**Background**

Parks, museums and shopping centres want a young triceratops that moves, to stand outdoors as a visitor attraction. It is an animatronic dinosaur: a standing figure about 3 m long with a lifelike scaled hide. It looks alert, with its head turned to its right and its tail a little to its left. Figures are made to order, about 30 a year. It is a middle-priced product.

**Goals**

- The head rises and sinks, the head turns, the jaw opens and the tail swings. The legs stand still.
- From the parked pose the beak moves at least 150 mm to each side and 80 mm up and down. The jaw opens at least 120 mm at the beak. The tail's tip moves at least 400 mm to each side.
- Head and tail make 6 to 10 calm cycles a minute, the jaw 20 to 30.
- Apart from the mouth, no joint shows a gap in any pose.
- Fuses and electronics can be reached without cutting the hide.
- Spare pieces of hide fit figures already delivered.

**Constraints**

- Parked, it fits within 3.2 x 0.9 x 1.45 m, for a van and a 0.9 m gate. It weighs at most 110 kg.
- It stands in the rain on level concrete, behind a fence, out of visitors' reach. Nobody rides it. Windy sites add their own clamps.
- Supply is 24 V DC from a separate control box, fused at 20 A. The motors take 210 W at rated load. No mains enters the figure.
- The box's cable ends in a MIL-DTL-5015 plug, shell 24, with two 23 A and fourteen 13 A contacts. The box sends a run signal for each movement and needs a signal back when that movement passes its parked pose.
- After each show the box rests the figure for twice the show's length.
- When power fails the figure holds its pose. It never restarts by itself.

The designer's answer:

### What the movements demand

The beak stands 681 mm ahead of a neck axis placed across the shoulders, so ±10° lifts and lowers it by about 115 mm. An upright axis behind the skull, 591 mm from the beak, needs ±20° for the sideways travel. The jaw opens 25°.

Lifting the unbalanced head takes about 40 N m. I estimate 20 N m for the turn, 5 for the jaw and 15 for the tail. All four are to be measured on the first finished figure.

### One-way cranks instead of reversing drives

A motor directly on the neck axis would have to give those 40 N m, reverse twice a cycle and know its position. A linear actuator also reverses, and it needs end switches that must never fail.

I use a worm gear motor that turns one way, with a crank and rod. The crank sets the travel, the motion slows gently at both ends, and the worm is meant to hold the pose without power.

Neck, turn and tail each have a motor of the same type (24 V, 60 W, 12 N m, 8 rpm) and the same 30 mm crank. Their levers are 167, 86 and 113 mm long. The jaw has a 3 N m, 25 rpm motor, a 15 mm crank and a 67 mm lever. Torque at mid-stroke, where leverage is least:

- Lift: 12 x 167/30 = 66.8 N m, against 40.
- Turn: 12 x 86/30 = 34 N m, against 20.
- Tail: 12 x 113/30 = 45 N m, against 15.
- Jaw: 3 x 67/15 = 13 N m, against 5.

The hide's drag, estimated at 7 to 16 N m, peaks at the ends of the stroke, where a crank has most leverage.

Two springs behind the neck axis relieve the lift. Each has a rate of about 3.1 N/mm and is stretched 34 mm, so it pulls 105 N. On an 80 mm arm the pair gives 17 N m. The turning motor's shaft sits 170 mm behind the neck axis, where its weight also counters the head.

Rubber buffers stand 3° past the stroke on the three large axes.

### A tail that curls

A rigid tail swinging 15° at the hip would move its tip only about 275 mm to the left. Reaching 400 mm would take about 23° there, and the hide over the hip would have to stretch half as much again.

I divide the tail into four vertebrae instead. Three M8 tie rods each cross one vertebra and bend the joint behind it the same way as the joint before it. One motor then moves the tip about 475 mm to the left and more to the right. The link pins run in plastic bushes that need no grease.

### A welded skeleton

Thirty a year doesn't pay for castings or pressings. The frame is sawn square tube and laser-cut plate in S235, welded and painted. Leg posts are 38.1 x 2.5 mm and torso members 31.75 x 2 mm.

The uprights that carry the neck stand 100 mm behind its axis. At its current limit the lift motor gives 24 N m, so the rod pulls 24/0.03 = 800 N. With the springs' 210 N and about 200 N of yoke and head, the bearings take about 1,200 N. If one upright carried it all, 120 N m over 2,221 mm³ gives 54 MPa, well under the 235 MPa yield. That is for mid-stroke. The higher pull near the stroke's ends with the head held, and the welds' fatigue, must be worked out before release.

Neck, turn and tail each run on a 20 mm C45 shaft in two bought, sealed bearing units. Shaft, hub and collars are the same on all three.

The legs bolt to a 1150 x 600 mm base. Its M10 bolts pass 14 mm holes, so each foot floats 2 mm and takes up welding distortion.

### A hide without gaps

Overlapping foam shells would be simpler at the joints. At the shoulder, 177 mm from the axis, they would slide 31 mm each way and leave a slot for rain.

I let the hide run on over each joint as a soft EPDM skin, 2 mm thick under its grooves and glued all round at both ends. It stretches and folds, and nothing slides. Except at the jaw, the foam beside each joint ends in a dished seat centred on that joint, so it doesn't close on the skin.

Everywhere else the hide is foam, about 40 mm thick at the flank. On the torso it is glued onto six hoops of 7.9 mm S355 rod. Hand-carved foam needs no moulds, but no two figures would match and spares wouldn't fit. I mould the foam with its scales, so each piece must part from its mould. That is why torso, head and legs are made in halves. Stretch cloth, 1 mm of silicone and colour go on by hand afterwards.

### Power and signals

The socket faces down in a well of the belly. A board above a zipped belly hatch holds a fuse and a current-limited bridge for each motor. If all four stall, they draw 3 x 5 + 2.6 = 17.6 A, below the 20 A fuse and the 23 A pins. A motor runs only while its run line is high.

Each crank's nose works a sealed home switch. The switch swivels on one screw, which sets its roller by 1.7 mm each way.

Cables to the head cross the neck and turn axes on the axes themselves, so they bend but keep their length.

The motors are IP65. At one third duty they take at most 70 W on average. Twelve 10 mm vents in the hatch let air in, and a drain lies at the lowest point inside the belly.

### Assembly and service

1. Weld and paint base and torso frame, then bolt them together.
2. Hang the tail with its drive, then the neck yoke, skull and jaw with theirs.
3. Hook in the springs, fit the board, wire up and run the bare frame.
4. Glue on neck, belly, torso, legs, head, frill, jaw, beak and horns, then the tail's skins and sleeves in turn. No welding follows.
5. Add eyes, knobs and claws, and zip in the hatch and the flank door.

The 136 x 150 mm hatch passes the 124 x 96 mm board. The 260 x 165 mm door lets an arm in to grease and inspect.

### Check against the brief

- Beak sideways, 150 mm: met, 166 mm to the right and 197 mm to the left.
- Beak up and down, 80 mm: met, 95 mm even with the head turned fully right.
- Jaw, 120 mm: met, about 160 mm.
- Tail tip, 400 mm: met, about 475 mm on the worse side.
- Pace, 6 to 10 cycles a minute and 20 to 30 for the jaw: met, 8 cycles a minute and 25 for the jaw.
- No gaps at the joints: met by the layout. The skins' fatigue life is to be tested.
- Fuses and electronics: met, through the hatch.
- Spare hide: the moulds repeat its shape, but its fit on another welded frame isn't shown. The hoops need a tolerance, and a spare a trial fit. Colour is matched by hand.
- Parked size, 3200 x 900 x 1450 mm: met, 2880 x 740 x 1280 mm.
- Mass, 110 kg: met on an estimate of 81 kg, to be weighed.
- Supply: met, 24 V, 210 W at rated load, through the given plug and without mains.
- Run and home signals: met, by a run line and a home switch for each movement.
- Holding the pose: not shown. Without the springs' help the head would load the lift crank with about 40 x 30/167 = 7 N m, and the motor's supplier must confirm that the worm holds it unpowered.
- No self-restart: met only if the box keeps its run lines low when power returns, to be tested with the box.
- Rain and heat inside the closed hide: to be tested.
- Cost: not costed, to be done before release. The many large moulds are the main risk at 30 a year, and another size of animal needs new ones.

Three weak spots stay open. To change a motor, the hide is slit along a seam and glued again; the buyer is to be asked if that suits. Near the ends of its stroke a crank can push far harder than at mid-stroke if somebody holds the head, so the fence is part of the safety. Whether the rods need an overload slip has to be settled from that force. The fence doesn't protect whoever reaches in through the flank door, so the box's 24 V output needs a 32 A isolator, above its 20 A fuse, that is locked off before anyone goes inside the fence. It isn't in the model yet; it is to be asked of the buyer and tried with the box before release. And 81 kg on a 600 mm base tips at about 290 N pushed sideways at back height (795 N x 0.3 m / 0.82 m), so windy sites must clamp the rails with their own clamps. The wind speed that calls for them is still to be calculated.

design.py (build123d, millimetres) builds the pieces and their assembly, and ends with product, the parts list, where each made piece names the folder of its shop programs. Its other words: bodies: what moves as one, the first standing still; joins: how the copies of a body hold; joints: a tree, each at 0 in the pose drawn; loops: pins that close a linkage; followers: pushed along until they touch; springs: their two ends; cables: drawn only; order: each copy with the way it comes from, and how far; show: about six seconds of the product at work; slings: cloth or cord fast to two bodies; yearly: how many are made in a year; spec: the ratings, loads, sizes and flows of such a product; drives: what moves each axis; tools: tool points with their payload. Part 1 of 4:

FILE: design.py
"""Animatronic triceratops, 3 m: a welded steel skeleton with four crank drives under a closed, scaled hide that stretches over the joints."""

import cmath
import functools
import math
import random
from bisect import bisect
from itertools import accumulate
from types import SimpleNamespace

from build123d import *


# ---------------------------------------------------------------- axes
# The beak points to -x and the animal's left is -y. Parked, the head looks to its right and the tail leans to its left.
LIFT_X, LIFT_Z, LIFT_RANGE = -440, 660, 10  # A1, across the shoulders
TURN_X, TURN_RANGE, HEAD_YAW = LIFT_X - 150, 20, -26  # A2, upright behind the skull
JAW_X, JAW_Z, JAW_RANGE = -210, 740, 25  # A3, under the cheeks, in the head's frame
TAIL_X, TAIL_Z, TAIL_RANGE, TAIL_YAW = LIFT_X + 1100, 505, 15, -13  # A4, upright behind the hips
TAIL_PINS = (290, 540, 770)  # the tail's three links, which tie rods bend as A4 swings; in the tail's frame
HEAD = Location((TURN_X, 0, 0), (0, 0, HEAD_YAW))
TAIL = Location((TAIL_X, 0, 0), (0, 0, TAIL_YAW))

# ---------------------------------------------------------------- stock
BASE_TUBE, BASE_WALL = 38.1, 3
POST_TUBE, POST_WALL = 38.1, 2.5
TUBE, MID_TUBE, SMALL_TUBE, WALL = 31.75, 25.4, 19.05, 2
SNOUT_WALL = 1.6
SHEET, THIN, PLATE, STOUT, THICK = 3.04, 4.76, 6.35, 9.53, 12.7
ROD, HOOP_ROD, FRILL_ROD, RIB_BAR = 6.35, 7.937, 12.7, 15.875
SLIP = 0.3  # play of a cut hole round what is welded into it

# ---------------------------------------------------------------- base and legs
# The figure stands behind a fence, out of the visitors' reach. On a windy site, the site's own saddle clamps hold its rails down.
BASE_L, BASE_W = 1150, 600
FLANGE, FLANGE_BOLTS, FLANGE_HOLE = 100, 70, 14  # the holes let each foot float 2 mm, as welded frames need
FOOT_WASHER_D, FOOT_WASHER_T = 30, 2.5  # ISO 7093 M10
FLANGE_Z = BASE_TUBE + THICK + PLATE
RAIL_Y, RAIL_Z, POST_TOP = 75, 429, 450  # the torso's two rails
RAIL_TOP, RAIL_BOTTOM = RAIL_Z + TUBE / 2, RAIL_Z - TUBE / 2
FRONT_X, FORE_X, LEFT_HIND_X, RIGHT_HIND_X = -330, -165, 300, 425  # cross ties
UPRIGHT_X = FRONT_X - 10  # the neck's crank turns behind the left upright
POSTS = {  # y of each leg's post, and its line (x, z) from the flange to the outrigger
    "left fore": (-240, [(-268, FLANGE_Z), (FORE_X, POST_TOP)]),
    "right fore": (265, [(-425, FLANGE_Z), (FORE_X, POST_TOP)]),
    "left hind": (-240, [(392, FLANGE_Z), (LEFT_HIND_X, POST_TOP)]),
    "right hind": (240, [(535, FLANGE_Z), (595, 165), (RIGHT_HIND_X - 10, POST_TOP)]),
}

# ---------------------------------------------------------------- bought units, from their data sheets
BORE, RING_D, RING_L, RING_SHORT, SEAT_D, SEAT_W = 20, 28.2, 31, 12.7, 47, 17  # UC204 insert
RING_SCREW, RING_SCREW_L, RING_SCREW_END = 6, 5, 4.8
BLOCK_H, BLOCK_L, BLOCK_W, BLOCK_BOLTS, BLOCK_FOOT, BLOCK_BODY = 33.3, 127, 38, 95, 14, 26  # UCP204
OVAL_L, OVAL_W, OVAL_BOLTS, OVAL_FOOT, OVAL_H, OVAL_MID = 113, 60, 90, 12, 25.5, 15  # UCFL204
SWITCH_BODY, SWITCH_HOLES = (27.8, 15.9, 10.3), ((11.1, -5.15), (-11.1, 5.15))  # V3 microswitch: the hole under its roller, the hole at its hinge
SWITCH_HINGE, SWITCH_LEVER, SWITCH_ROLLER, SWITCH_SWING, SWITCH_LIFT = (-11.5, 8.2), 25, 4.8, 6.8, 8
ROLLER_AT = (SWITCH_HINGE[0] + SWITCH_LEVER, SWITCH_HINGE[1] + 3.6)
SWITCH_SET, SWITCH_SPACER_D, NUT_STRIP_L = 6.4, 10, 24  # it swivels on the M3 screw at its hinge; the one under the roller passes a wide hole into a nut strip, which sets the roller by 1.7 mm each way
LIFT_SWITCH_ASIDE = -12  # degrees round the shaft from the parked crank, so that this switch's nut strip lies beside the motor's can
SOCKET_FLANGE, SOCKET_FLANGE_T, SOCKET_SCREWS, SOCKET_BARREL, SOCKET_THREAD, SOCKET_HOLE = 44.45, 3.2, 34.9, 34.9, 38.1, 36  # MIL-DTL-5015, shell 24
BUFFER_D, BUFFER_H, BUFFER_STUD = 20, 15, 6
SPLIT_PIN, SPLIT_PIN_END = 3.2, 4.5  # its hole in a clevis pin, from the end
JAW_BUSH, LINK_BUSH = (16, 10, 22, 3), (12, 7, 18, 1)  # seat (H7), length, flange and its thickness
BUSH_PRESS = 0.03  # the bushes are sold this much over their seat
HEXAGONS = {6: (10, 4, 5.2), 8: (13, 5.3, 6.8), 10: (16, 6.4, 8.4)}  # across flats, height of the head, of the nut
WASHER_BORE, WASHER_D, WASHER_T = 10.5, 20, 2  # M10
SHIM_RING = (1, 16, 10.1)  # DIN 988: thickness, outside, bore
SMALL_WASHER_BORE, SMALL_WASHER_D, SMALL_WASHER_T = 8.4, 16, 1.6  # M8
TIE_W, TIE_T, TIE_SPAN, TIE_HOLE = 2.5, 1.1, 10.6, 4
# A drive in two sizes: gear motor, crank with its key, and rod ends.
LARGE = SimpleNamespace(
    gearbox=80, depth=44, can=62, can_end=160, offset=28, bolts=64, screw=6, screw_l=16, nose=24, shaft=15, plate=PLATE,
    throw=30, gap=8, hub=17, cam=15, key=5, key_depth=3,
    pin=10, pin_l=30, spacer=5.5, spacer_d=14, ball=19.05, ball_w=14, eye=26, eye_w=10.5, shank=43, neck=15, flats=17, tapped=20, jam=5)
SMALL = SimpleNamespace(
    gearbox=60, depth=36, can=42, can_end=112, offset=18, bolts=46, screw=5, screw_l=12, nose=20, shaft=10, plate=THIN,
    throw=15, gap=(TUBE - THICK) / 2, hub=16, cam=12, key=3, key_depth=1.8,
    pin=8, pin_l=25, spacer=4, spacer_d=12, ball=15.88, ball_w=12, eye=22, eye_w=9, shank=36, neck=12.5, flats=14, tapped=16, jam=4)
SPARE_SWING = 0.3  # by which each crank could pass the range
PILOT_PLAY = 0.03  # the motor's nose centres it in its plate
KEY_L, GRUB, GRUB_L, ROD_ENGAGED = 12, 5, 10, 0.8

# ---------------------------------------------------------------- axles: A1, A2 and A4 share shaft, hub and collars
SHAFT_L, SHAFT_D, HUB_L, HUB_D, HUB_SCREW = 190, BORE - 0.02, 100, 31.75, 6
HUB_BORE, HUB_SCREW_AT = BORE + 0.03, 5
COLLAR_D, COLLAR_L, COLLAR_HOLE = 28, 12, 30
SWIVEL = 2 * (RAIL_Y - RING_SHORT - (OVAL_MID - RING_SHORT))  # over the two plates that carry the flange units
SWIVEL_GAP, SWIVEL_POST = SWIVEL - 2 * PLATE, 92
LEVER_BOSS, EAR_L, HUB_CLEAR = 26, 70, 22  # an arm starts HUB_CLEAR from the axis, between two ears
OVERRUN, BUFFER_R, LIFT_BUFFER = 3, 66, 50  # the buffers stand 3 degrees past each end of the stroke
DECK_Z = LIFT_Z + HUB_D / 2 + PLATE
TURN_Z = DECK_Z + SWIVEL_GAP / 2
SEAT_Z = LIFT_Z - BLOCK_H
ARM_Z, ARM_FRONT = SEAT_Z - THICK - TUBE / 2, LIFT_X - 65
CHEEK_Y = HUB_L / 2 - 4.5  # outer faces of the yoke's two cheeks
CHEEK_FOOT = SEAT_Z + BUFFER_H + LIFT_BUFFER * math.tan(math.radians(LIFT_RANGE + OVERRUN))  # their lower edge, which meets the buffers
GUSSET = 85
SPRING_X, SPRING_Y, HOOK_Z, HOOK_HOLE = LIFT_X + 80, 18, LIFT_Z - 10, 8
SPRING_D, SPRING_WIRE, SPRING_COILS, SPRING_FREE, SPRING_L = 28, 3.2, 22, 121, 155
SPRING_RELIEF = 7  # in the bearing seat's rear edge: the springs lean into it as the head rises
EYE_BOLT_D, EYE_WIRE, EYE_BOLT_L = 22, 6, 50
SPRING_Z = HOOK_Z - (HOOK_HOLE - SPRING_WIRE) / 2 + 0.1 - SPRING_L  # one hook lies in the hanger, the other in the eye

# ---------------------------------------------------------------- hoops, skull and tail
BODY_HOOPS = [(-295, 172, 345, 785), (-100, 208, 295, 776), (60, 230, 290, 782), (210, 208, 325, 768), (365, 168, 368, 724), (520, 128, 394, 662)]  # x, half width, bottom, top
HOOP_PRESS, FLANK_Z = 1, 535  # the hoops bed into the foam; height of the two flank rods
DOOR_HOOP, DOOR_HOOP_ENDS = 2, (543, 724)  # this hoop is open behind the door, between these heights
NECK_HOOP_X, NECK_HOOP_R = -528, 122  # keeps the neck's skin off the swivel
SKULL_BACK, SKULL_FRONT, SKULL_TOP = -150, -235, 931.5
ARM_END, SNOUT_END, SNOUT_Z = -185, -495, SKULL_TOP - SMALL_TUBE / 2
SNOUT_HOOPS, SNOUT_HOOP_R = (-375, -435), 40
BROW_BACK, NOSE_PAD = -140, 32
FRILL_HOOP, FRILL_HOOP_SINK, FRILL_GROOVE = ((0.55, 0), (0.7, 7)), 7, 17  # crest and ends on the frill's sheet: from the root, rib
JAW_BOSS_D, JAW_BOSS_L, JAW_PIN, JAW_PIN_L, BLADE_END, JAW_END = 25.4, 25, 10, 50, -325, -455
JAW_BOSS_BORE = JAW_BUSH[0]
SPINE_Z = TAIL_Z - 24
VERTEBRAE = [(31.75, 190, 72), (28.575, 440, 57), (25.4, 670, 44), (22.225, 865, 28)]  # tube, place and outside radius of its hoop
HOOP_RISE = (8, -8, -13, 0)  # of each hoop's centre over its tube's
VERTEBRA_WALLS, VERTEBRA_END, VERTEBRA_LEAD, VERTEBRA_GAP = (2, 2.5, 2, 1.6), 960, 15, 20
LUG_L, LUG_W, LINK_PIN, LINK_PIN_L, CROSS_ARM = 60, 25, 10, 50, 14
# Each tie rod crosses a vertebra, from an anchor on the right of the joint before it to an arm on the left of the joint behind it.
ANCHOR_D, ANCHOR_R, ANCHOR_ANGLE, ANCHOR_TAP, ANCHOR_DRILL = 19.05, 35.5, 85, 12, (6.8, 16)  # the first anchor is a post beside A4
EAR_REACH, ARM_REACH, ARM_ROOT, TIE_BOSS, TIE_BOLT_L = 22.5, (52, 28, 28), (16, 42), 9, 20
BOARD_X, BOARD_L, BOARD_W, BOARD_T, BOARD_HOLES, STANDOFF = 135, 124, 96, 1.6, (114, 86), 10
CHANNEL_PITCH = 18.5  # between the board's four motor terminals
SUPPLY_Y, SIGNAL_Y = 22, -14  # the board's two plugs for the harness
TIE_X, LEAD_D, HARNESS_D = 105, 6, 8  # the cables are tied to the tray this far before and behind the board's middle

# ---------------------------------------------------------------- the sculpt
# Rows: station, middle across, half width, bottom, top, height of the widest line, fullness above and below (2 is an ellipse).
TRUNK_ROWS = [
    (-780, 88, 112, 660, 905, 775, 2.2, 2.2),
    (-690, 42, 140, 618, 922, 762, 2.2, 2.1),
    (-620, 12, 149, 584, 920, 742, 2.1, 2.1),
    (-550, 0, 150, 545, 892, 710, 2.0, 2.1),
    (-480, 0, 154, 502, 852, 672, 2.0, 2.1),
    (-430, 0, 162, 466, 826, 635, 2.0, 2.1),
    (-370, 0, 180, 385, 806, 590, 2.0, 2.3),
    (-280, 0, 208, 300, 798, 548, 1.9, 2.4),
    (-150, 0, 238, 258, 803, 520, 1.9, 2.4),
    (0, 0, 268, 250, 813, 510, 1.9, 2.4),
    (120, 0, 268, 266, 814, 515, 1.9, 2.4),
    (250, 0, 238, 302, 794, 530, 2.0, 2.3),
    (400, 0, 198, 343, 746, 535, 2.1, 2.2),
    (530, 0, 160, 366, 692, 525, 2.1, 2.2),
    (660, 0, 131, 376, 640, 507, 2.1, 2.1),
    (815, -30, 104, 384, 600, 492, 2.1, 2.1),
]
# Swellings and folds, on both flanks: a line in the side view (x, z, x, z, ...), its half width and its rise.
TRUNK_RELIEF = [
    ((-330, 690, -290, 560), 85, 22),  # shoulder blade
    ((-190, 730, -150, 640), 55, 14),
    ((-440, 770, -420, 640, -425, 500), 22, -8),  # crease between neck and shoulder
    ((-370, 450, -290, 370), 60, 10),  # breast
    ((-130, 740, -85, 620, -75, 500), 26, -13),  # fold behind the shoulder
    ((-80, 500, -45, 425, 15, 395, 85, 425, 140, 510), 20, 13),  # slack fold under the flank
    ((-50, 520, -20, 462, 25, 442, 80, 470, 115, 530), 17, -7),
    ((-80, 430, -35, 365, 30, 345, 110, 385), 20, -11),
    ((20, 620, 30, 520), 60, 9),  # ribs
    ((175, 680, 170, 520), 28, -12),  # fold before the thigh
    ((250, 700, 380, 660), 65, 18),  # hip bone
    ((-330, 815, -100, 820, 120, 826, 260, 800), 18, 8),  # backbone
]
HEAD_ROWS = [  # in the head's frame
    (-505, 0, 57, 700, 946, 830, 2.3, 2.4),
    (-475, 0, 64, 679, 958, 830, 2.4, 2.6),
    (-410, 0, 73, 668, 962, 830, 2.6, 2.7),
    (-340, 0, 84, 664, 973, 830, 2.6, 2.7),
    (-280, 0, 98, 657, 994, 830, 2.9, 2.6),
    (-220, 0, 113, 646, 1016, 825, 3.6, 2.5),
    (-160, 0, 127, 634, 1028, 815, 3.8, 2.4),
    (-105, 0, 139, 619, 1030, 800, 3.3, 2.3),
    (-50, 0, 142, 600, 1010, 790, 2.5, 2.2),
    (0, 0, 134, 580, 992, 780, 2.2, 2.2),
]
HEAD_RELIEF = [
    ((-226, 942), 34, -12),  # eye socket
    ((-305, 950, -262, 980, -215, 992, -160, 975, -110, 975), 20, 13),  # brow
    ((-175, 1015, -120, 1022), 34, 13),  # boss of the horn
    ((-460, 925, -380, 935, -310, 945), 22, 7),  # ridge of the snout
    ((-420, 880, -330, 885), 35, -6),
    ((-190, 850, -205, 770), 52, 26),  # cheek
    ((-208, 758), 36, 26),
    ((-140, 765, -90, 770), 30, -14),  # hollow behind the cheek
    ((-465, 828, -400, 820, -345, 803, -295, 775), 16, 6),  # lip
]
BEAK_ROWS = [
    (-591, 0, 5, 796, 842, 818, 2, 2),
    (-587, 0, 17, 776, 864, 818, 2, 2),
    (-577, 0, 30, 762, 887, 820, 2, 2),
    (-553, 0, 46, 738, 920, 822, 2, 2),
    (-520, 0, 59, 714, 944, 826, 2.2, 2.2),
    (-490, 0, 67, 696, 957, 830, 2.3, 2.3),
    (-450, 0, 73, 682, 965, 830, 2.4, 2.4),
]
BEAK_FLUTES, BEAK_FLUTE, LOWER_BEAK_IN = 18, 1.2, 4
BEAK_LINE = [(-462, 1000), (-464, 930), (-494, 885), (-490, 840), (-460, 815), (-466, 770), (-480, 715), (-482, 640)]  # where horn meets hide
MOUTH_LINE = [(-620, 777), (-460, 808), (-395, 804), (-290, 760)]
BEAK_GAP = 6
MOUTH_GAP, MOUTH_W, MOUTH_FRONT, MOUTH_BACK, MOUTH_FLOOR, MOUTH_ROOF, LINING = 1, 76, -452, -345, 770, 818, 2
LINING_L, LINING_W, LINING_CORNER = MOUTH_BACK - MOUTH_FRONT - 2, MOUTH_W - 2, 8
TONGUE_ROWS = [(-448, 0, 8, 778, 786, 782, 2, 2), (-438, 0, 20, 773, 794, 782, 2, 2.5), (-410, 0, 29, 771, 799, 782, 2, 3), (-375, 0, 32, 771, 792, 780, 2, 3), (-348, 0, 28, 771, 782, 776, 2, 3)]
EYE_AT, EYE_D, EYE_DEPTH = (-226, 99, 944), 38, 12
HORN_AT, HORN_SPLAY, HORN_STUD, HORN_STUD_L = (-160, 53, 1000), 14, 12, 160
HORN_ROOT, HORN_COLLAR = 52, 46
HORN_RINGS = [(0, 40, 48, 0), (-2, 75, 46, 6), (-13, 112, 42, 15), (-45, 184, 33, 29), (-87, 241, 22, 43), (-120, 267, 12, 54), (-138, 275, 3, 58)]  # x, z, radius, lean
NOSE_HORN_X, NOSE_STUD, NOSE_STUD_L = SNOUT_END - NOSE_PAD / 2, 8, 50
NOSE_COLLAR_Z, NOSE_COLLAR_LEAN, NOSE_COLLAR_R, NOSE_COLLAR_T = 22, 18, 30, 14
NOSTRIL, NOSTRIL_W, NOSTRIL_DEPTH = (-468, 37, -454, 28, -432, 24), 26, 14  # a crease
NOSE_HORN_RINGS = [(0, 0, 31, 0), (0, 15, 35, 16), (-6, 28, 27, 20), (-18, 54, 19, 20), (-30, 81, 10, 18), (-34, 94, 3, 16)]
# Rounded points: runs of (place along the axis, radius), from the root to the tip.
CHEEK_POINT, CHEEK_AT, CHEEK_WAY = [[(-24, 0), (-17, 22), (-4, 33)], [(-4, 33), (12, 25), (27, 12), (33, 0)]], (-208, 140, 754), (0, 0.8, -0.6)
TOE_END = 12
TOE, CLAW = [[(-80, 4), (-48, 19), (-12, 23.5), (TOE_END, 20.5)]], [[(TOE_END, 19.5), (23, 18.5), (39, 12.5), (52, 0)]]
TOES = {"left fore": (5, -442, -218), "right fore": (5, -574, 304), "left hind": (4, 248, -228), "right hind": (4, 398, 232)}  # count, x and y of the middle
TOE_PITCH, TOE_FAN, TOE_DROP, TOE_Z, TOE_ARC = 43.5, 5, 17, 63, 4
FRILL_RIBS = [  # from the crest down one side: number, root (x, y, z), rim (x, y, z)
    (0, -70, 0, 962, 262, 0, 1092),
    (2, -78, 34, 954, 272, 94, 1064),
    (4, -92, 62, 936, 250, 180, 1016),
    (6, -115, 80, 905, 194, 242, 937),
    (8, -145, 88, 872, 100, 258, 850),
    (10, -180, 88, 842, -6, 229, 794),
    (10.6, -190, 88, 834, -40, 214, 790),
]
FRILL_ROOT_T, FRILL_RIM_T, FRILL_SAG = 54, 32, 10
FRILL_DRAW = 45  # the face leaves its mould forward and up, this far from the upright
KNOBS, KNOB_D, KNOB_T, KNOB_OUT = 21, 56.5, 44, -1
EAR_AT, EAR_OUT, EAR_SIZE = (0.3, 6.6), 38, (52, 78)  # on the frill's sheet: from the root, rib; the oval that scoops it out
RIDGE_LINE, RIDGE_PLATES, RIDGE_W, RIDGE_RISE = (0.16, 23.5, 0.35, 24.5, 0.6, 26.5, 0.84, 28), 8, 22, 2.5  # smooth plates along the ridge: from the root, degrees
FRILL_RELIEF = [
    ((-110, 981, -23, 970, 71, 969, 151, 977, 205, 993), 15, 13),  # ridge that runs back from the brow
    ((-70, 815, 0, 822, 85, 868, 170, 945, 225, 1020, 245, 1085), 19, 11),  # bead inside the rim
]
# Legs stand upright: height, middle across, half width, front, back, x of the widest line, fullness behind and in front.
LEG_ROWS = {
    "left fore": [
        (BASE_TUBE, -222, 100, -442, -178, -360, 2.2, 3.4),
        (65, -222, 100, -436, -176, -350, 2.2, 3.4),
        (92, -227, 89, -405, -176, -315, 2.2, 2.8),
        (120, -233, 75, -352, -178, -268, 2.2, 2.3),
        (160, -235, 70, -318, -168, -243, 2.1, 2.1),
        (240, -235, 77, -280, -100, -192, 2.1, 2.1),
        (320, -236, 87, -248, -42, -145, 2.1, 2.1),
        (385, -230, 92, -255, -26, -138, 2.1, 2.1),
        (450, -210, 95, -335, -48, -170, 2.1, 1.9),
        (520, -184, 98, -385, -75, -200, 2.1, 1.8),
        (590, -160, 94, -390, -92, -218, 2.1, 1.8),
        (660, -130, 76, -365, -118, -232, 2, 1.9),
        (725, -88, 40, -305, -180, -242, 2, 2),
    ],
    "right fore": [
        (BASE_TUBE, 294, 102, -574, -352, -480, 2.6, 3.2),
        (65, 294, 102, -568, -342, -470, 2.6, 3.2),
        (92, 288, 89, -535, -322, -435, 2.3, 2.8),
        (120, 280, 75, -478, -302, -392, 2.2, 2.3),
        (160, 272, 70, -428, -272, -350, 2.1, 2.1),
        (240, 264, 76, -375, -192, -286, 2.1, 2.1),
        (320, 250, 84, -312, -112, -215, 2.1, 2.1),
        (385, 236, 90, -288, -72, -180, 2.1, 2.1),
        (450, 214, 95, -320, -62, -182, 2.1, 1.9),
        (520, 186, 98, -380, -78, -202, 2.1, 1.8),
        (590, 160, 94, -390, -92, -218, 2.1, 1.8),
        (660, 130, 76, -365, -118, -232, 2, 1.9),
        (725, 88, 40, -305, -180, -242, 2, 2),
    ],
    "left hind": [
        (BASE_TUBE, -228, 88, 248, 478, 345, 2.6, 3.2),
        (65, -228, 90, 252, 476, 348, 2.6, 3.2),
        (92, -230, 84, 272, 470, 365, 2.3, 2.8),
        (120, -233, 72, 305, 464, 382, 2.2, 2.3),
        (160, -235, 66, 312, 466, 386, 2.1, 2.1),
        (220, -235, 66, 298, 440, 368, 2.1, 2.1),
        (300, -235, 76, 250, 428, 338, 2.1, 2.1),
        (380, -228, 84, 212, 392, 298, 2.1, 2.1),
        (450, -208, 92, 208, 436, 315, 2.1, 2.1),
        (530, -188, 94, 215, 500, 345, 2.1, 2.1),
        (600, -162, 88, 225, 505, 355, 2.1, 2.1),
        (660, -130, 70, 245, 465, 350, 2, 2),
        (710, -90, 36, 290, 400, 345, 2, 2),
    ],
    "right hind": [
        (BASE_TUBE, 232, 86, 398, 602, 495, 3.0, 3.2),
        (65, 232, 88, 402, 655, 505, 2.4, 3.2),
        (92, 232, 82, 430, 675, 540, 2.2, 2.8),
        (120, 233, 73, 480, 700, 585, 2.2, 2.3),
        (160, 235, 68, 520, 712, 612, 2.1, 2.1),
        (220, 235, 68, 485, 660, 570, 2.1, 2.1),
        (300, 233, 77, 410, 598, 502, 2.1, 2.1),
        (380, 222, 90, 335, 548, 440, 2.1, 2.1),
        (450, 204, 98, 275, 530, 405, 2.1, 2.1),
        (530, 188, 94, 240, 520, 370, 2.1, 2.1),
        (600, 162, 88, 232, 505, 360, 2.1, 2.1),
        (660, 130, 70, 245, 465, 350, 2, 2),
        (710, 90, 36, 290, 400, 345, 2, 2),
    ],
}
HIP_BEND = (-40, 120)  # between these stations the hide turns from the trunk's heading to the tail's
TAIL_ROWS = [  # in the tail's frame
    *((x - TAIL_X, *row) for x, *row in TRUNK_ROWS[-4:-1]),
    (150, 0, 105, 385, 600, 492, 2.1, 2.1),
    (350, 0, 83, 388, 570, 479, 2.1, 2.1),
    (560, 0, 65, 392, 548, 470, 2.1, 2.1),
    (760, 0, 50, 406, 532, 469, 2, 2),
    (950, -6, 33, 434, 516, 475, 2, 2),
    (1110, -22, 14, 468, 502, 485, 2, 2),
    (1130, -25, 6, 479, 494, 487, 2, 2),
]
# Grain of the hide: station, length of a scale along the limb, its length round the limb.
TORSO_GRAIN = [(-480, 15, 56), (-450, 15, 56), (-380, 28, 32), (-150, 27, 32), (-60, 24, 42), (200, 24, 42), (400, 26, 36), (815, 24, 36)]
NECK_GRAIN = [(-780, 13, 48), (-450, 13, 48), (-380, 26, 32), (-320, 28, 32)]
HEAD_GRAIN = [(-505, 19, 21), (0, 22, 24)]
FRILL_GRAIN, FRILL_SCALE_TOP = [(0, 19, 25), (0.78, 19, 27), (0.86, 40, 12), (1, 40, 12)], 0.55  # the rim is ribbed
LEG_GRAIN = [(0, 20, 30), (110, 17, 40), (180, 17, 40), (240, 27, 28), (730, 28, 32)]
TAIL_GRAIN = [(-100, 24, 36), (1130, 22, 22)]
GROOVE, SCALE_TOP = 2.4, 0.66  # depth of the lines between scales; a scale's flat top as a share of its width

# Creases, on both sides: station, degrees round from the top (on a leg: from behind, by the outside), station, degrees, ...
CREASE_W, FRILL_CREASE_W, CREASE_DEPTH = 9, 15, 7
NECK_CREASES = [(-560, 84, -540, 94, -512, 100, -470, 100), (-550, 70, -525, 82, -480, 88, -421, 82)]
TRUNK_CREASES = [
    (-245, 27, -175, 30, -128, 40, -112, 58, -92, 74), (-375, 56, -269, 50, -198, 53, -151, 62, -118, 74),
    (-68, 58, -50, 69, 3, 74, 74, 70, 121, 62), (-68, 76, -42, 87, 15, 92, 74, 91, 133, 82),
    (-98, 80, -68, 93, -21, 100, 50, 102, 100, 97, 156, 86, 192, 70), (-92, 90, -62, 102, -9, 108, 62, 109, 115, 103),
    (15, 27, 74, 36, 121, 48, 145, 62), (85, 24, 168, 31, 263, 42, 322, 52), (250, 24, 381, 40, 470, 56),
]
LEG_CREASES = {
    "fore": [(585, 160, 619, 142, 634, 96, 607, 62), (560, 158, 590, 132, 598, 92), (476, 158, 526, 130, 562, 92, 548, 56),
             (400, 172, 448, 140, 463, 98, 445, 62), (372, 174, 410, 140, 426, 100, 407, 68), (336, 174, 356, 146, 340, 112),
             (128, 220, 136, 175, 140, 130, 130, 90), (150, 220, 158, 175, 160, 130, 152, 95)],
    "hind": [(600, 146, 622, 126, 570, 114, 509, 88), (640, 100, 600, 88, 560, 70), (520, 160, 539, 140, 536, 112, 515, 78), (470, 166, 485, 144, 460, 114, 442, 88),
             (128, 215, 134, 170, 136, 125, 128, 85), (150, 215, 156, 170, 158, 125, 150, 90)],
}
HEAD_CREASES = [(-276, 40, -258, 31, -222, 30, -190, 36), (-276, 43, -246, 50, -212, 50, -188, 40), (-292, 33, -260, 25, -211, 24, -165, 34, -115, 38), (-270, 53, -220, 60, -170, 52)]
FRILL_CREASES = [(0.2, 19, 0.35, 20, 0.6, 23, 0.86, 25), (0.38, 29, 0.5, 30, 0.64, 31, 0.82, 31), (0.48, 56, 0.68, 55, 0.8, 48, 0.85, 40, 0.84, 33)]

# Over each joint the hide runs on as a thin skin that stretches and folds. It is bonded all round at both ends, so nothing slides and nothing opens:
# its hem lies in a dished seat of the foam, or laps over a spigot. The seats are centred on the joints, so the foam never closes on the skin
SKIN_T, SKIN_LAP = 2, 20  # wall under the grooves; width of a hem or lap
SHOULDER_SEAT, NECK_SLOPE, HEAD_SEAT, HEAD_SEAT_Z, HEAD_HEM_X = 177, 30, 183, 748, -155
JAW_SEAT, JAW_SEAM = [(0, 105), (45, 105), (100, 60), (300, 60)], -355  # the seat about A3: from the middle, radius
TAIL_SEATS, TAIL_SEAMS = (160, 112, 94, 72), (130, *(x + 65 for x in TAIL_PINS))
TAIL_HEM, TAIL_LIP = 11, 4  # depth of a skin's hem; a sleeve's rim ends blunt, in a line like those between the scales
BELLY_LINE = [(-520, 505), (-420, 505), (-260, 458), (-125, 458), (-105, 385), (-40, 345), (30, 335), (115, 358), (200, 392), (255, 425), (266, 458), (470, 458), (570, 340)]  # along the folds
HATCH_L, HATCH_W, DRAIN_W, VENT_D, VENT_PITCH, WELL_D = 136, 150, 10, 10, 30, 76  # the socket lies in a well of the belly
DOOR_AT, DOOR_L, DOOR_H = (60, 632), 260, 165  # in the right flank
ZIP_W, ZIP_DEPTH = 6, (10, 22)  # hatch and door are zipped in, under their own edge
CHEST_ROOM = [(-650, 110, 622, 866), (-505, 122, 542, 836), (-440, 128, 498, 802), (-380, 145, 425, 784)]  # x, half width, bottom, top
HIP_ROOM = [(615, 119, 392, 636)]


# ---------------------------------------------------------------- sculpting
def through(rows, station):
    """The row at a station, on curves that pass through the given rows and never overshoot them."""
    k = min(max(bisect([row[0] for row in rows], station) - 1, 0), len(rows) - 2)
    near = [(rows[i], rows[i + 1]) for i in (max(k - 1, 0), k, min(k + 1, len(rows) - 2))]
    step = rows[k + 1][0] - rows[k][0]
    t, out = (station - rows[k][0]) / step, []
    for column in range(1, len(rows[k])):
        before, here, after = ((b[column] - a[column]) / (b[0] - a[0]) for a, b in near)
        p, q = (2 * rate * here / (rate + here) if rate * here > 0 else 0 for rate in (before, after))
        out.append(rows[k][column] + step * (here * t * t * (3 - 2 * t) + p * t * (1 - t) ** 2 + q * t * t * (t - 1)))
    return out


def rise(relief, x, z):
    """How far the swellings and folds lift the hide at a place of the side view."""
    total = 0
    for line, width, height in relief:
        spots, spot = [complex(*pair) for pair in zip(line[::2], line[1::2])], complex(x, z)
        feet = [a + (b - a) * min(max(((spot - a) / (b - a)).real, 0), 1) for a, b in zip(spots, spots[1:])]
        total += height * math.exp(-(min(abs(spot - foot) for foot in feet or spots) / width) ** 2)
    return total


def hull(rows, relief=(), upright=False):
    """The sculpted surface through rows, as a function of the station and the turn (0 to 1) round it."""
    def point(station, turn, inset=0):
        middle, half, low, high, widest, above, below = through(rows, station)
        across, up = math.sin(math.tau * turn), math.cos(math.tau * turn)
        height, power = (high - widest, above) if up > 0 else (widest - low, below)
        radius = (abs(across / half) ** power + abs(up / height) ** power) ** (-1 / power)
        radius += rise(relief, station, widest + radius * up) - inset
        y, z = middle + radius * across, widest + radius * up
        return Vector(z, y, station) if upright else Vector(station, y, z)
    return point


def frill_sheet(along, rib):
    """The frill's middle sheet from root (0) to rim (1), on a rib counted from the crest, and its outward direction."""
    def spot(t, k):
        row = through([(-r[0], r[1], -r[2], r[3], r[4], -r[5], r[6]) for r in FRILL_RIBS[:0:-1]] + FRILL_RIBS, k)
        return Vector(row[:3]) * (1 - t) + Vector(row[3:]) * t
    out = (spot(1, rib) - spot(0, rib)).cross(spot(along, rib + 0.2) - spot(along, rib - 0.2)).normalized()
    return spot(along, rib) - out * FRILL_SAG * 4 * along * (1 - along), out


def frill_hull(along, turn, inset=0):
    """The frill's surface: over its face from the crest to one edge, back underneath, and over the other half of its face."""
    phase = math.tau * turn
    middle, out = frill_sheet(along, FRILL_RIBS[-1][0] * math.sin(phase))
    half = (FRILL_ROOT_T + (FRILL_RIM_T - FRILL_ROOT_T) * along) / 2 + rise(FRILL_RELIEF, middle.X, middle.Z) * (math.cos(phase) > 0)
    return middle + out * (half * (1 - 0.35 * along ** 30) - inset) * math.tanh(5 * math.cos(phase))


def scale_rows(point, start, end, grain):
    """Stations of the lines between the rows of scales, evenly spaced over the surface."""
    fine = [start + (end - start) * k / 120 for k in range(121)]
    rings = [[point(station, k / 8) for k in range(8)] for station in fine]
    steps = [sum((p - q).length for p, q in zip(a, b)) / 8 / through(grain, s)[0] for a, b, s in zip(rings, rings[1:], fine)]
    run = [0, *accumulate(steps)]
    count = round(run[-1])
    return [start, *(through(list(zip(run, fine)), run[-1] * k / count)[0] for k in range(1, count)), end]


def scale_cuts(point, station, length, stagger, dice):
    """Turns at which one row is parted into scales of about that length."""
    ring = [point(station, k / 96) for k in range(97)]
    run = [0, *accumulate((a - b).length for a, b in zip(ring, ring[1:]))]
    count, table = max(round(run[-1] / length), 6), [(s, k / 96) for k, s in enumerate(run)]
    return [through(table, run[-1] * (k + 0.25 + stagger + dice.uniform(-0.2, 0.2)) / count)[0] for k in range(count)]


def one_scale(rim, share):
    """A flat-topped scale on a rim of corners: its top, that share of its width, and its flanks, all plane."""
    centre = sum(rim, Vector()) / len(rim)
    normal = sum(((p - centre).cross(q - centre) for p, q in zip(rim, rim[1:] + rim[:1])), Vector()).normalized()
    height = max(GROOVE, max((p - centre).dot(normal) for p in rim) + GROOVE / 3)
    apex = centre + normal * height / (1 - share)
    top = [apex + (p - apex) * (height * share / (1 - share) / (apex - p).dot(normal)) for p in rim]
    return [top, *([rim[k - 1], rim[k], top[k], top[k - 1]] for k in range(len(rim)))]


def scale_corners(point, stations, cuts, grain):
    """For each line between two rows, its corners by their turn. They zigzag, which makes the scales six-sided."""
    lines = []
    for k, station in enumerate(stations):
        marks = sorted((turn, row) for row in (k - 1, k) if 0 <= row < len(cuts) for turn in cuts[row])
        along, around = through(grain, station)
        pitch = (stations[k + 1] - stations[k - 1]) / 2 if 0 < k < len(cuts) else 0
        lines.append({})
        for (before, _), (turn, row), (after, _) in zip(marks[-1:] + marks, marks, marks[1:] + marks[:1]):
            behind, ahead = (turn - before) % 1 * len(marks), (after - turn) % 1 * len(marks)
            zigzag = (1 if row == k else -1) * min(behind, ahead, 1) * min(along / around, around / along) ** 2 / 4
            wave = 0.35 * math.sin(4 * math.tau * turn + k / 2.5) * min(k, len(cuts) - k, 3) / 3
            spread = (max(0.3 - behind, 0) - max(0.3 - ahead, 0)) / len(marks) / 2
            lines[k][turn] = point(station + pitch * (zigzag + wave), turn + spread, GROOVE)
    return lines


def end_faces(ring):
    """What closes a ring of corners: one face if it is plane, else a strip of triangles."""
    corners = list(ring.values())
    if any(max(values) - min(values) < 1e-6 for values in zip(*corners)):
        return [corners]
    turns = sorted(ring, key=lambda turn: math.sin(math.tau * turn))
    last, strip = {True: turns[0], False: turns[0]}, []
    for turn in turns[1:]:
        if last[True] != last[False]:
            strip.append([ring[last[True]], ring[last[False]], ring[turn]])
        last[math.cos(math.tau * turn) > 0] = turn
    return strip


def sewn(faces):
    return Solid(Shell([Face(Wire.make_polygon(corners)) for corners in faces]))


def scaled(point, start, end, grain, upright=False, share=SCALE_TOP):
    """The solid inside a sculpted surface between two stations, covered with scales."""
    dice, stations = random.Random(3), scale_rows(point, start, end, grain)
    middles = [(a + b) / 2 for a, b in zip(stations, stations[1:])]
    cuts = [scale_cuts(point, middle, through(grain, middle)[1], 0.5 * (k % 2), dice) for k, middle in enumerate(middles)]
    lines = scale_corners(point, stations, cuts, grain)
    faces = end_faces(lines[0]) + end_faces(lines[-1])
    for row, turns in enumerate(cuts):
        for a, b in zip(turns, turns[1:] + turns[:1]):
            near, far = ([line[t] for t in sorted(line, key=lambda t: (t - a) % 1) if (t - a) % 1 <= (b - a) % 1] for line in lines[row:row + 2])
            faces += one_scale(near + far[::-1] if upright else far + near[::-1], share)
    return sewn(faces)


def bare(point, start, end, steps, inset=GROOVE, round_steps=48):
    """The same solid at the level of its grooves, without scales: the seat of what is glued onto it."""
    rings = [{(j + 0.5) / round_steps: point(start + (end - start) * k / steps, (j + 0.5) / round_steps, inset) for j in range(round_steps)} for k in range(steps + 1)]
    faces = end_faces(rings[0]) + end_faces(rings[-1])
    for near, far in zip(rings, rings[1:]):
        a, b = list(near.values()), list(far.values())
        faces += [corners for j in range(round_steps) for corners in ([a[j - 1], a[j], b[j]], [a[j - 1], b[j], b[j - 1]])]
    return sewn(faces)


def wedge(rings):
    """A solid through a row of triangles."""
    return sewn([rings[0], rings[-1], *(corners for a, b in zip(rings, rings[1:]) for j in range(3) for corners in ([a[j - 1], a[j], b[j]], [a[j - 1], b[j], b[j - 1]]))])


def crease(point, line, side, width=CREASE_W, depth=CREASE_DEPTH):
    """A V-groove along a line of (station, degrees) on the left (-1) or right (1) of a sculpted surface; it runs out at both ends."""
    table, last = list(zip(range(len(line)), line[::2], line[1::2])), 2 * len(line) - 4
    places = [(station, side * degrees / 360) for station, degrees in (through(table, k / 4) for k in range(last + 1))]
    top, rings = [point(*place, -3) for place in places], []
    for k, place in enumerate(places):
        floor = point(*place, depth * min(k + 0.3, last - k + 0.3, 2.5) / 2.5)
        aside = (top[min(k + 1, last)] - top[max(k - 1, 0)]).cross(top[k] - floor).normalized() * width / 2
        rings.append([top[k] - aside, top[k] + aside, floor])
    return wedge(rings)


def ridge_plates(side):
    """The smooth plates that lie in a row on the frill's ridge, each with sloping flanks."""
    table, plates = list(zip(RIDGE_LINE[::2], RIDGE_LINE[1::2])), []
    stations = [RIDGE_LINE[0] + (RIDGE_LINE[-2] - RIDGE_LINE[0]) * k / RIDGE_PLATES for k in range(RIDGE_PLATES + 1)]
    line = [frill_hull(along, side * through(table, along)[0] / 360) for along in stations]
    for along, a, b in zip(stations, line, line[1:]):
        out = frill_sheet(along, side * FRILL_RIBS[-1][0] * math.sin(math.radians(through(table, along)[0])))[1]
        plane = Plane((a + b) / 2, x_dir=b - a, z_dir=(b - a).cross(out).cross(b - a))
        foot, top = ([plane.from_local_coords((u * ((b - a).length / 2 - short), v * (RIDGE_W / 2 - narrow), z)) for u, v in ((1, 1), (-1, 1), (-1, -1), (1, -1))]
                     for short, narrow, z in ((0.3, -4, -CREASE_DEPTH), (4, 4, RIDGE_RISE)))
        plates.append(sewn([foot, top, *([foot[k - 1], foot[k], top[k], top[k - 1]] for k in range(4))]))
    return plates


# ---------------------------------------------------------------- the hide
# Each shell has a plan: its sculpted solid, the side of the parting that it lies on, what is cut from outside, and its room inside.
FAR = 2000
UP, DOWN, FLIP = (Align.CENTER, Align.CENTER, Align.MIN), (Align.CENTER, Align.CENTER, Align.MAX), Rot(180, 0, 0)
TRUNK = hull(TRUNK_ROWS, TRUNK_RELIEF)
SKULL = hull(HEAD_ROWS, HEAD_RELIEF)
STRAIGHT_TAIL = hull(TAIL_ROWS)


def block(x, y, z):
    """A box between limits."""
    return Solid.make_box(abs(x[1] - x[0]), abs(y[1] - y[0]), abs(z[1] - z[0]), Plane((min(x), min(y), min(z))))


def ball(radius, centre, turn=(0, 90, 0)):
    """A sphere, turned so that its poles lie where the hide is open."""
    return Location(centre, turn) * Solid.make_sphere(radius)


def peg(diameter, start, way, length):
    return Solid.make_cylinder(diameter / 2, length, Plane(start, z_dir=way))


def across(outline, y=(-FAR, FAR)):
    """An outline (x, z) of the side view, run through from one y to another."""
    return Solid.extrude(Face(Wire.make_polygon([(x, y[0], z) for x, z in outline])), (0, y[1] - y[0], 0))


def flank(side):
    """All that lies to the left (-1) or the right (1) of the middle plane."""
    return block((-FAR, FAR), (0, side * FAR), (-FAR, FAR))


def between(start, end):
    """All that lies between two stations along x."""
    return block((start, end), (-FAR, FAR), (-FAR, FAR))


def shell(hide, side, outside, room):
    """One shell of the hide, from its plan."""
    with BuildPart() as part:
        add(hide.intersect(side.cut(*outside, *room)).solids())
        add(part.solids().sort_by(SortBy.VOLUME)[-1], mode=Mode.REPLACE)  # crumbs that a seat cuts loose are dropped
    return part.part


@functools.cache
def torso_hide():
    return scaled(TRUNK, TORSO_GRAIN[0][0], TAIL_X - 20, TORSO_GRAIN)


def throat_plane():
    """Through A1, square to the rising neck, facing the head."""
    return Plane((LIFT_X, 0, LIFT_Z), x_dir=(0, 1, 0), z_dir=(-math.cos(math.radians(NECK_SLOPE)), 0, math.sin(math.radians(NECK_SLOPE))))


def beyond(plane):
    return plane * block((-FAR, FAR), (-FAR, FAR), (0, FAR))


def shoulder_seat(inset=0):
    return ball(SHOULDER_SEAT - inset, (LIFT_X, 0, LIFT_Z))


def head_seat(inset=0):
    """In the head's frame."""
    return ball(HEAD_SEAT - inset, (0, 0, HEAD_SEAT_Z))


def tail_rim(link):
    """The tail's half width, bottom and top where the seat before that link comes out of the hide."""
    return through(TAIL_ROWS, TAIL_PINS[link - 1] - TAIL_SEATS[link] * 2 / 3)[1:4]


def tail_seat(link, inset=0):
    """In the tail's frame, round the upright axis of the joint before that link; as oval as the tail, so its rim is plane."""
    radius = TAIL_SEATS[link] - inset
    if not link:
        return ball(radius, (0, 0, TAIL_Z))
    half, low, high = tail_rim(link)
    return Pos(TAIL_PINS[link - 1], 0, (low + high) / 2) * spheroid(2 * radius, radius * (high - low) / half)


def oval(x, half, low, high):
    """The four edges of an upright oval across x, from the foot of its right flank."""
    corners = [(x, half, low + half), (x, half, high - half), (x, -half, high - half), (x, -half, low + half)]
    return [Edge.make_line(*corners[:2]), Edge.make_three_point_arc(corners[1], (x, 0, high), corners[2]),
            Edge.make_line(*corners[2:]), Edge.make_three_point_arc(corners[3], (x, 0, low), corners[0])]


@functools.cache
def torso_room():
    hoops = [(x, half - HOOP_PRESS, low + HOOP_PRESS, high - HOOP_PRESS) for x, half, low, high in BODY_HOOPS]
    ovals = [oval(*row) for row in CHEST_ROOM + hoops + HIP_ROOM]
    walls = [Face.make_surface_from_curves(*pair) for near, far in zip(ovals, ovals[1:]) for pair in zip(near, far)]
    with BuildPart() as room:
        add(Solid(Shell([Face(Wire(ovals[0])), *walls, Face(Wire(ovals[-1]))])))
        add(block((UPRIGHT_X - 18, RIGHT_HIND_X + 22), (-RAIL_Y - 20, RAIL_Y + 20), (RAIL_BOTTOM - 8, LIFT_Z - 80)))
        add(block((SPRING_X - 18, FRONT_X), (-SPRING_Y - 22, SPRING_Y + 22), (RAIL_BOTTOM + 5, LIFT_Z - 80)))
    return room.part


def outrigger_notch(leg, top):
    """Room for a leg's outrigger and the top of its post."""
    y, line = POSTS[leg]
    return block((line[-1][0] - 26, line[-1][0] + 34), (math.copysign(RAIL_Y, y), y + math.copysign(POST_TUBE / 2, y)), (RAIL_BOTTOM - 2, top))


def under_belly_line():
    return across([*BELLY_LINE, (BELLY_LINE[-1][0], 0), (BELLY_LINE[0][0], 0)])


def hatch_plug(play=0):
    with BuildPart() as plug:
        with BuildSketch(), Locations((BOARD_X, 0)):
            RectangleRounded(HATCH_L + play, HATCH_W + play, 20)
        extrude(amount=RAIL_BOTTOM - 30)
    return plug.part


def door_plug(play=0):
    with BuildPart() as plug:
        with BuildSketch(Plane.XZ), Locations(DOOR_AT):
            RectangleRounded(DOOR_L + play, DOOR_H + play, 25)
        extrude(amount=-BASE_W / 2)
    return plug.part


def zip_room(plug, start, end, play=0):
    """The band round a plug, under its edge, that the zip fills."""
    return (plug(play) - plug(-2 * ZIP_W)) & bare(TRUNK, start, end, 12, ZIP_DEPTH[0])


def hidden_zip(plug, start, end):  # its two tapes and the closed chain
    with BuildPart() as part:
        add(zip_room(plug, start, end))
        add(bare(TRUNK, start, end, 12, ZIP_DEPTH[1]), mode=Mode.SUBTRACT)
    return part.part


DOOR_ZIP = door_plug, DOOR_AT[0] - DOOR_L, DOOR_AT[0] + DOOR_L
HATCH_ZIP = hatch_plug, BOARD_X - HATCH_L, BOARD_X + HATCH_L


def torso_plan(side):
    outside = [beyond(throat_plane()), under_belly_line(), *(crease(TRUNK, line, side) for line in TRUNK_CREASES)]
    return torso_hide(), flank(side), outside, [torso_room(), shoulder_seat(), TAIL * tail_seat(0)] + [door_plug()] * (side > 0)


def door_plan():
    return torso_hide(), door_plug(), [crease(TRUNK, line, 1) for line in TRUNK_CREASES], [torso_room(), zip_room(*DOOR_ZIP, play=1)]


def belly_plan():
    posts = [across([(x - 45, 0), (x + 45, 0), (x + 45, FAR), (x - 45, FAR)], (y - math.copysign(POST_TUBE / 2 + 2, y), 2 * y)) for y, (*_, (x, _)) in POSTS.values()]
    drain = block((BOARD_X - HATCH_L / 2 - 20, BOARD_X), (-DRAIN_W / 2, DRAIN_W / 2), (0, RAIL_BOTTOM))  # at the lowest point
    well = peg(WELL_D, ((SOCKET * Pos(0, 0, 20)).position.X, 0, 0), (0, 0, 1), RAIL_BOTTOM)
    return torso_hide(), under_belly_line(), posts, [torso_room(), shoulder_seat(), hatch_plug(), drain, well, *(outrigger_notch(leg, FAR) for leg in POSTS)]


def hatch_plan():
    """Air comes in by its vents and leaves by the neck and the mouth."""
    vents = [peg(VENT_D, (BOARD_X + VENT_PITCH * a, VENT_PITCH * b, 0), (0, 0, 1), RAIL_BOTTOM) for a in (-1, 0, 1) for b in (-1.5, -0.5, 0.5, 1.5)]
    return torso_hide(), hatch_plug(), [], [torso_room(), zip_room(*HATCH_ZIP, play=1), *vents]


def make_left_torso():
    return shell(*torso_plan(-1))


def make_right_torso():
    return shell(*torso_plan(1))


def make_belly():
    return shell(*belly_plan())


def make_hatch():
    return shell(*hatch_plan())


def make_door():
    return shell(*door_plan())


def make_hatch_zip():
    return hidden_zip(*HATCH_ZIP)


def make_door_zip():
    return hidden_zip(*DOOR_ZIP)


@functools.cache
def neck_hide():
    return scaled(TRUNK, NECK_GRAIN[0][0], NECK_GRAIN[-1][0], NECK_GRAIN)


def neck_ends(inset=0):
    """What lies behind the neck's seat in the shoulders, and ahead of its seat in the head."""
    return [beyond(-throat_plane()) - shoulder_seat(inset), HEAD * (beyond(Plane((0, 0, HEAD_SEAT_Z), z_dir=(-2, 0, 1))) - head_seat(inset))]


@functools.cache
def neck_room():
    """Inside the skin, and through its two hems."""
    inside = bare(TRUNK, NECK_GRAIN[0][0], NECK_GRAIN[-1][0], 30, GROOVE + SKIN_T).cut(*neck_ends(SKIN_T))
    return [inside, bare(TRUNK, LIFT_X - 40, LIFT_X + SHOULDER_SEAT + 5, 14, GROOVE + SKIN_LAP), HEAD * between(-FAR, HEAD_HEM_X)]


def neck_plan(side):
    return neck_hide(), flank(side), [*neck_ends(), *(crease(TRUNK, line, side, depth=GROOVE) for line in NECK_CREASES)], neck_room()


def make_left_neck():
    return shell(*neck_plan(-1))


def make_right_neck():
    return shell(*neck_plan(1))


@functools.cache
def head_hide():
    return scaled(SKULL, HEAD_ROWS[0][0], HEAD_ROWS[-1][0], HEAD_GRAIN)


def before_beak_line():
    with BuildPart() as front:
        with BuildSketch(Plane.XZ):
            with BuildLine():
                Spline(BEAK_LINE)
                Polyline(BEAK_LINE[-1], (-700, BEAK_LINE[-1][1]), (-700, BEAK_LINE[0][1]), BEAK_LINE[0])
            make_face()
        extrude(amount=300, both=True)
    return front.part


def jaw_seat(offset=0):
    """The head's barrel about A3, which carries the rear hem of the throat's skin."""
    with BuildPart() as barrel:
        with BuildSketch(Plane.XY.offset(JAW_Z)):
            edge = [(JAW_X + radius + offset, y) for y, radius in JAW_SEAT[1:]]
            Polygon((JAW_X, -edge[-1][1]), *((x, -y) for x, y in edge[::-1]), *edge, (JAW_X, edge[-1][1]), align=None)
        revolve(axis=Axis((JAW_X, 0, JAW_Z), (0, 1, 0)))
    return barrel.part


def under_mouth(gap):
    return across([*((x, z - gap) for x, z in MOUTH_LINE), (JAW_X, JAW_Z), (JAW_X, 500), (MOUTH_LINE[0][0], 500)], (-290, 290))


def jaw_space(gap):
    """Below the mouth's line and ahead of the barrel."""
    return under_mouth(gap) - jaw_seat()


def neck_socket():
    """In the head's frame: the neck's seat and all that lies under and behind it."""
    return head_seat() + block((-55, FAR), (-FAR, FAR), (0, HEAD_SEAT_Z + 60))


def eye_place(side):
    x, y, z = EYE_AT
    return Location(Plane((x, side * y, z), z_dir=(-0.2, side, 0.1)))


def cheek_place(side):
    return Location(Plane((CHEEK_AT[0], side * CHEEK_AT[1], CHEEK_AT[2]), z_dir=(CHEEK_WAY[0], side * CHEEK_WAY[1], CHEEK_WAY[2])))


def horn_place(side):
    return Location((HORN_AT[0], side * HORN_AT[1], HORN_AT[2]), (0, 0, -side * HORN_SPLAY))


def snout_room():
    """The slot that grips the snout's tube and the nose pad."""
    return block((SNOUT_END - NOSE_PAD, SKULL_FRONT), (-NOSE_PAD / 3, NOSE_PAD / 3), (SKULL_TOP - SMALL_TUBE, SKULL_TOP))


def horn_seat():
    """On the left: the flat for a brow horn, and the way for its stud."""
    x, y, z = HORN_AT
    return peg(2 * HORN_ROOT, (x, -y, z), (0, 0, 1), 100) + peg(HORN_STUD + 1, (x, -y, SKULL_TOP + THICK), (0, 0, 1), 100)


def head_plan():
    """The left half, in the head's frame."""
    outside = [
        before_beak_line(), jaw_space(0), *(crease(SKULL, line, -1) for line in HEAD_CREASES), crease(SKULL, NOSTRIL, -1, NOSTRIL_W, NOSTRIL_DEPTH),
        eye_place(-1) * peg(EYE_D, (0, 0, -EYE_DEPTH), (0, 0, 1), 60), cheek_place(-1) * make_cheek_point(), horn_seat(),
    ]
    rib = crest_rib()
    room = [
        neck_socket(), snout_room(),
        across([(-100, 700), (-100, SKULL_TOP + THICK), (SKULL_FRONT - 5, SKULL_TOP + THICK), (-290, SKULL_TOP), (-345, SKULL_TOP), (-345, 800), (-308, 788), (-297, 745), (-297, 690), (-230, 690)], (-36, 36)),  # skull plates, rod and lever
        across([(-165, 780), (-165, 890), (-338, 890), (-338, 800)], (-66, 66)),  # jaw motor
        block((BROW_BACK - 42, BROW_BACK + 2), (-HORN_AT[1] - 17, 0), (SKULL_TOP, SKULL_TOP + THICK)),  # brow plate
        block((-330, -280), (-THICK, THICK), (680, 765)),  # the jaw's blade swings here
        peg(2 * (SNOUT_HOOP_R - HOOP_PRESS), (SNOUT_HOOPS[1] - 12, 0, snout_hoop_z()), (1, 0, 0), 110),
        block((MOUTH_FRONT, MOUTH_BACK), (-MOUTH_W / 2, MOUTH_W / 2), (MOUTH_FLOOR, MOUTH_ROOF)),
        peg(RIB_BAR, rib.start, rib.way, rib.length),
    ]
    return head_hide(), flank(-1), outside, room


@functools.cache
def make_left_head():
    return shell(*head_plan())


def make_right_head():
    return mirror(make_left_head(), Plane.XZ)

def jaw_room():
    """For the blade and the tongue; all open to the rear."""
    frame = block((JAW_END, 0), (-THICK / 2, THICK / 2), (JAW_Z - SMALL_TUBE / 2, JAW_Z + SMALL_TUBE / 2))
    blade = block((BLADE_END, 0), (-THICK / 2 - 1, THICK / 2 + 1), (JAW_Z - 16, JAW_Z + 16))
    trough = block((MOUTH_FRONT, 0), (-MOUTH_W / 2, MOUTH_W / 2), (MOUTH_FLOOR, MOUTH_ROOF))
    return frame + blade + trough + block((JAW_X - 25, 0), (-THICK, THICK), (JAW_Z, MOUTH_ROOF))


def jaw_sculpt():
    """It ends in a spigot, over which the throat's skin laps."""
    return shell(head_hide(), under_mouth(MOUTH_GAP) & between(-FAR, JAW_SEAM + SKIN_LAP), [before_beak_line(), between(JAW_SEAM, 0) - inside_throat(SKIN_T)], [])


def make_jaw():
    return hollowed(jaw_sculpt(), jaw_room())


@functools.cache
def inside_throat(wall):
    return bare(SKULL, JAW_SEAM - 5, JAW_X, 10, GROOVE + wall)


def throat_plan():
    room = [jaw_seat(), inside_throat(SKIN_T) - jaw_seat(SKIN_T), inside_throat(SKIN_LAP)]
    return head_hide(), under_mouth(MOUTH_GAP) & between(JAW_SEAM, 0), [], room


def make_throat_skin():
    return shell(*throat_plan())


def smooth(point, stations, count=24, flutes=0, inset=0):
    """The solid inside a sculpted surface, lofted smooth; flutes run along it and fade toward its first station."""
    sections = []
    for station in stations:
        depth = BEAK_FLUTE * min((station - stations[0]) / 40, 1)
        ring = [point(station, (k / count + 0.5) % 1, inset * depth / BEAK_FLUTE + depth * math.cos(math.tau * flutes * k / count) * bool(flutes)) for k in range(count)]
        sections.append(Wire([Edge.make_spline(ring, periodic=True, parameters=list(range(count + 1)))]))
    return Solid.make_loft(sections)


def beak_hide(flutes, inset):
    return smooth(hull(BEAK_ROWS), [BEAK_ROWS[0][0] + (BEAK_ROWS[-1][0] - BEAK_ROWS[0][0]) * (k / 11) ** 1.8 for k in range(12)], 2 * BEAK_FLUTES, flutes, inset)


def nose_horn_place():
    return Pos(NOSE_HORN_X, 0, SKULL_TOP)


def nose_socket():
    return nose_horn_place() * peg(2 * NOSE_HORN_RINGS[0][2], (0, 0, 0), (0, 0, 1), 100)


def make_upper_beak():
    return shell(beak_hide(BEAK_FLUTES, 0), before_beak_line(), [jaw_space(0), nose_socket()], [snout_room()])


def make_lower_beak():
    return shell(beak_hide(BEAK_FLUTES, LOWER_BEAK_IN), before_beak_line() & jaw_space(BEAK_GAP), [], [])


def make_tongue():
    with BuildPart() as tongue:
        add(smooth(hull(TONGUE_ROWS), [TONGUE_ROWS[0][0] + (TONGUE_ROWS[-1][0] - TONGUE_ROWS[0][0]) * (k / 7) ** 1.5 for k in range(8)]))
        split(bisect_by=Plane.XY.offset(MOUTH_FLOOR + LINING))
    return tongue.part


def make_mouth_lining():
    with BuildPart() as lining:
        with BuildSketch():
            RectangleRounded(LINING_L, LINING_W, LINING_CORNER)
        extrude(amount=LINING)
    return lining.part


@functools.cache
def knob_places():
    """Evenly spaced round the rim; x points out of the rim, z out of the frill's face."""
    ribs = [FRILL_RIBS[-2][0] * (k / 50 - 1) for k in range(101)]
    rim = [frill_sheet(1, rib)[0] for rib in ribs]
    run, places = [0, *accumulate((a - b).length for a, b in zip(rim, rim[1:]))], []
    for k in range(KNOBS):
        rib = through(list(zip(run, ribs)), run[-1] * k / (KNOBS - 1))[0]
        middle, face = frill_sheet(1, rib)
        outward = (frill_sheet(1, rib + 0.2)[0] - frill_sheet(1, rib - 0.2)[0]).cross(face).normalized()
        places.append(Location(Plane(middle + outward * KNOB_OUT, x_dir=outward, z_dir=face)))
    return places


def ear_hollow(side):
    middle, out = frill_sheet(EAR_AT[0], side * EAR_AT[1])
    return Plane(middle + out * EAR_OUT, x_dir=out, z_dir=out.cross(Vector(0.4, 0, 1)).cross(out)) * spheroid(*EAR_SIZE)


@functools.cache
def bare_head():
    return bare(SKULL, -260, HEAD_ROWS[-1][0], 16)


def frill_side(up):
    """All that lies over (1) or under (-1) the frill's middle sheet, which runs on a little past its edges."""
    edge = FRILL_RIBS[-1][0] + 0.5
    sheet = [[frill_sheet(1.25 * i / 8 - 0.05, edge * (j / 11 - 1))[0] for j in range(23)] for i in range(9)]
    faces = [corners for a, b in zip(sheet, sheet[1:]) for j in range(22) for corners in ([a[j], a[j + 1], b[j + 1]], [a[j], b[j + 1], b[j]])]
    rim = sheet[0] + [row[-1] for row in sheet[1:-1]] + sheet[-1][::-1] + [row[0] for row in sheet[-2:0:-1]]
    draw = Vector(0, 0, 1).rotate(Axis.Y, -FRILL_DRAW) if up > 0 else Vector(0, 0, -1)
    lid = [corner + draw * (FAR - corner.dot(draw)) for corner in rim]
    return sewn([*faces, lid, *([rim[k - 1], rim[k], lid[k], lid[k - 1]] for k in range(len(rim)))])


@functools.cache
def frill_hide():
    return scaled(frill_hull, 0, 1, FRILL_GRAIN, share=FRILL_SCALE_TOP)


def hoop_groove(up):
    """A V for the frill's hoop, open toward the parting."""
    hoop, depth, rings = frill_hoop(), 0.6 * FRILL_ROD, []
    for share in (k / 12 - 0.01 * (1 - k / 6) for k in range(13)):
        spot = Plane(hoop.place * Rot(0, 0, hoop.angle * share) * Pos(hoop.radius, 0))
        out = frill_sheet(FRILL_HOOP[0][0], FRILL_HOOP[1][1] * (2 * share - 1))[1] * up
        foot, aside = spot.origin - out * (FRILL_GROOVE - depth), spot.y_dir.cross(out).normalized() * FRILL_GROOVE
        rings.append([foot - aside, foot + aside, spot.origin + out * depth])
    return wedge(rings)


def frill_plan(up):
    """The frill's face or its back, in the head's frame. The hoop and its rib lie in grooves between the two."""
    rib, knobs = crest_rib(), [place * make_frill_knob() for place in knob_places()]
    seats, room = [bare_head(), head_seat()], [hoop_groove(up), peg(RIB_BAR, rib.start, rib.way, rib.length + FRILL_ROD), *knobs]
    if up < 0:
        return frill_hide(), frill_side(up), seats, room
    marks = [mark for side in (-1, 1) for mark in (ear_hollow(side), *(crease(frill_hull, line, side, FRILL_CREASE_W) for line in FRILL_CREASES))]
    return frill_hide().fuse(*ridge_plates(-1), *ridge_plates(1)), frill_side(up), marks, seats + room


def make_frill_face():
    return shell(*frill_plan(1))


def make_frill_back():
    return shell(*frill_plan(-1))


def rounded_point(runs):
    """A smooth solid about z through runs of (place, radius)."""
    with BuildPart() as point:
        with BuildSketch(Plane.XZ):
            with BuildLine():
                for run in runs:
                    Spline([(radius, place) for place, radius in run])
                (root, root_r), (tip, tip_r) = runs[0][0], runs[-1][-1]
                Polyline(*dict.fromkeys([(tip_r, tip), (0, tip), (0, root), (root_r, root)]))
            make_face()
        revolve(axis=Axis.Z)
    return point.part


def spheroid(diameter, length):
    with BuildPart() as part:
        with BuildSketch(Plane.XZ):
            with BuildLine():
                EllipticalCenterArc((0, 0), diameter / 2, length / 2, start_angle=-90, arc_size=180)
                Line((0, length / 2), (0, -length / 2))
            make_face()
        revolve(axis=Axis.Z)
    return part.part


@functools.cache
def make_frill_knob():
    return spheroid(KNOB_D, KNOB_T)


@functools.cache
def make_cheek_point():
    return rounded_point(CHEEK_POINT)


@functools.cache
def make_claw():
    return rounded_point(CLAW)
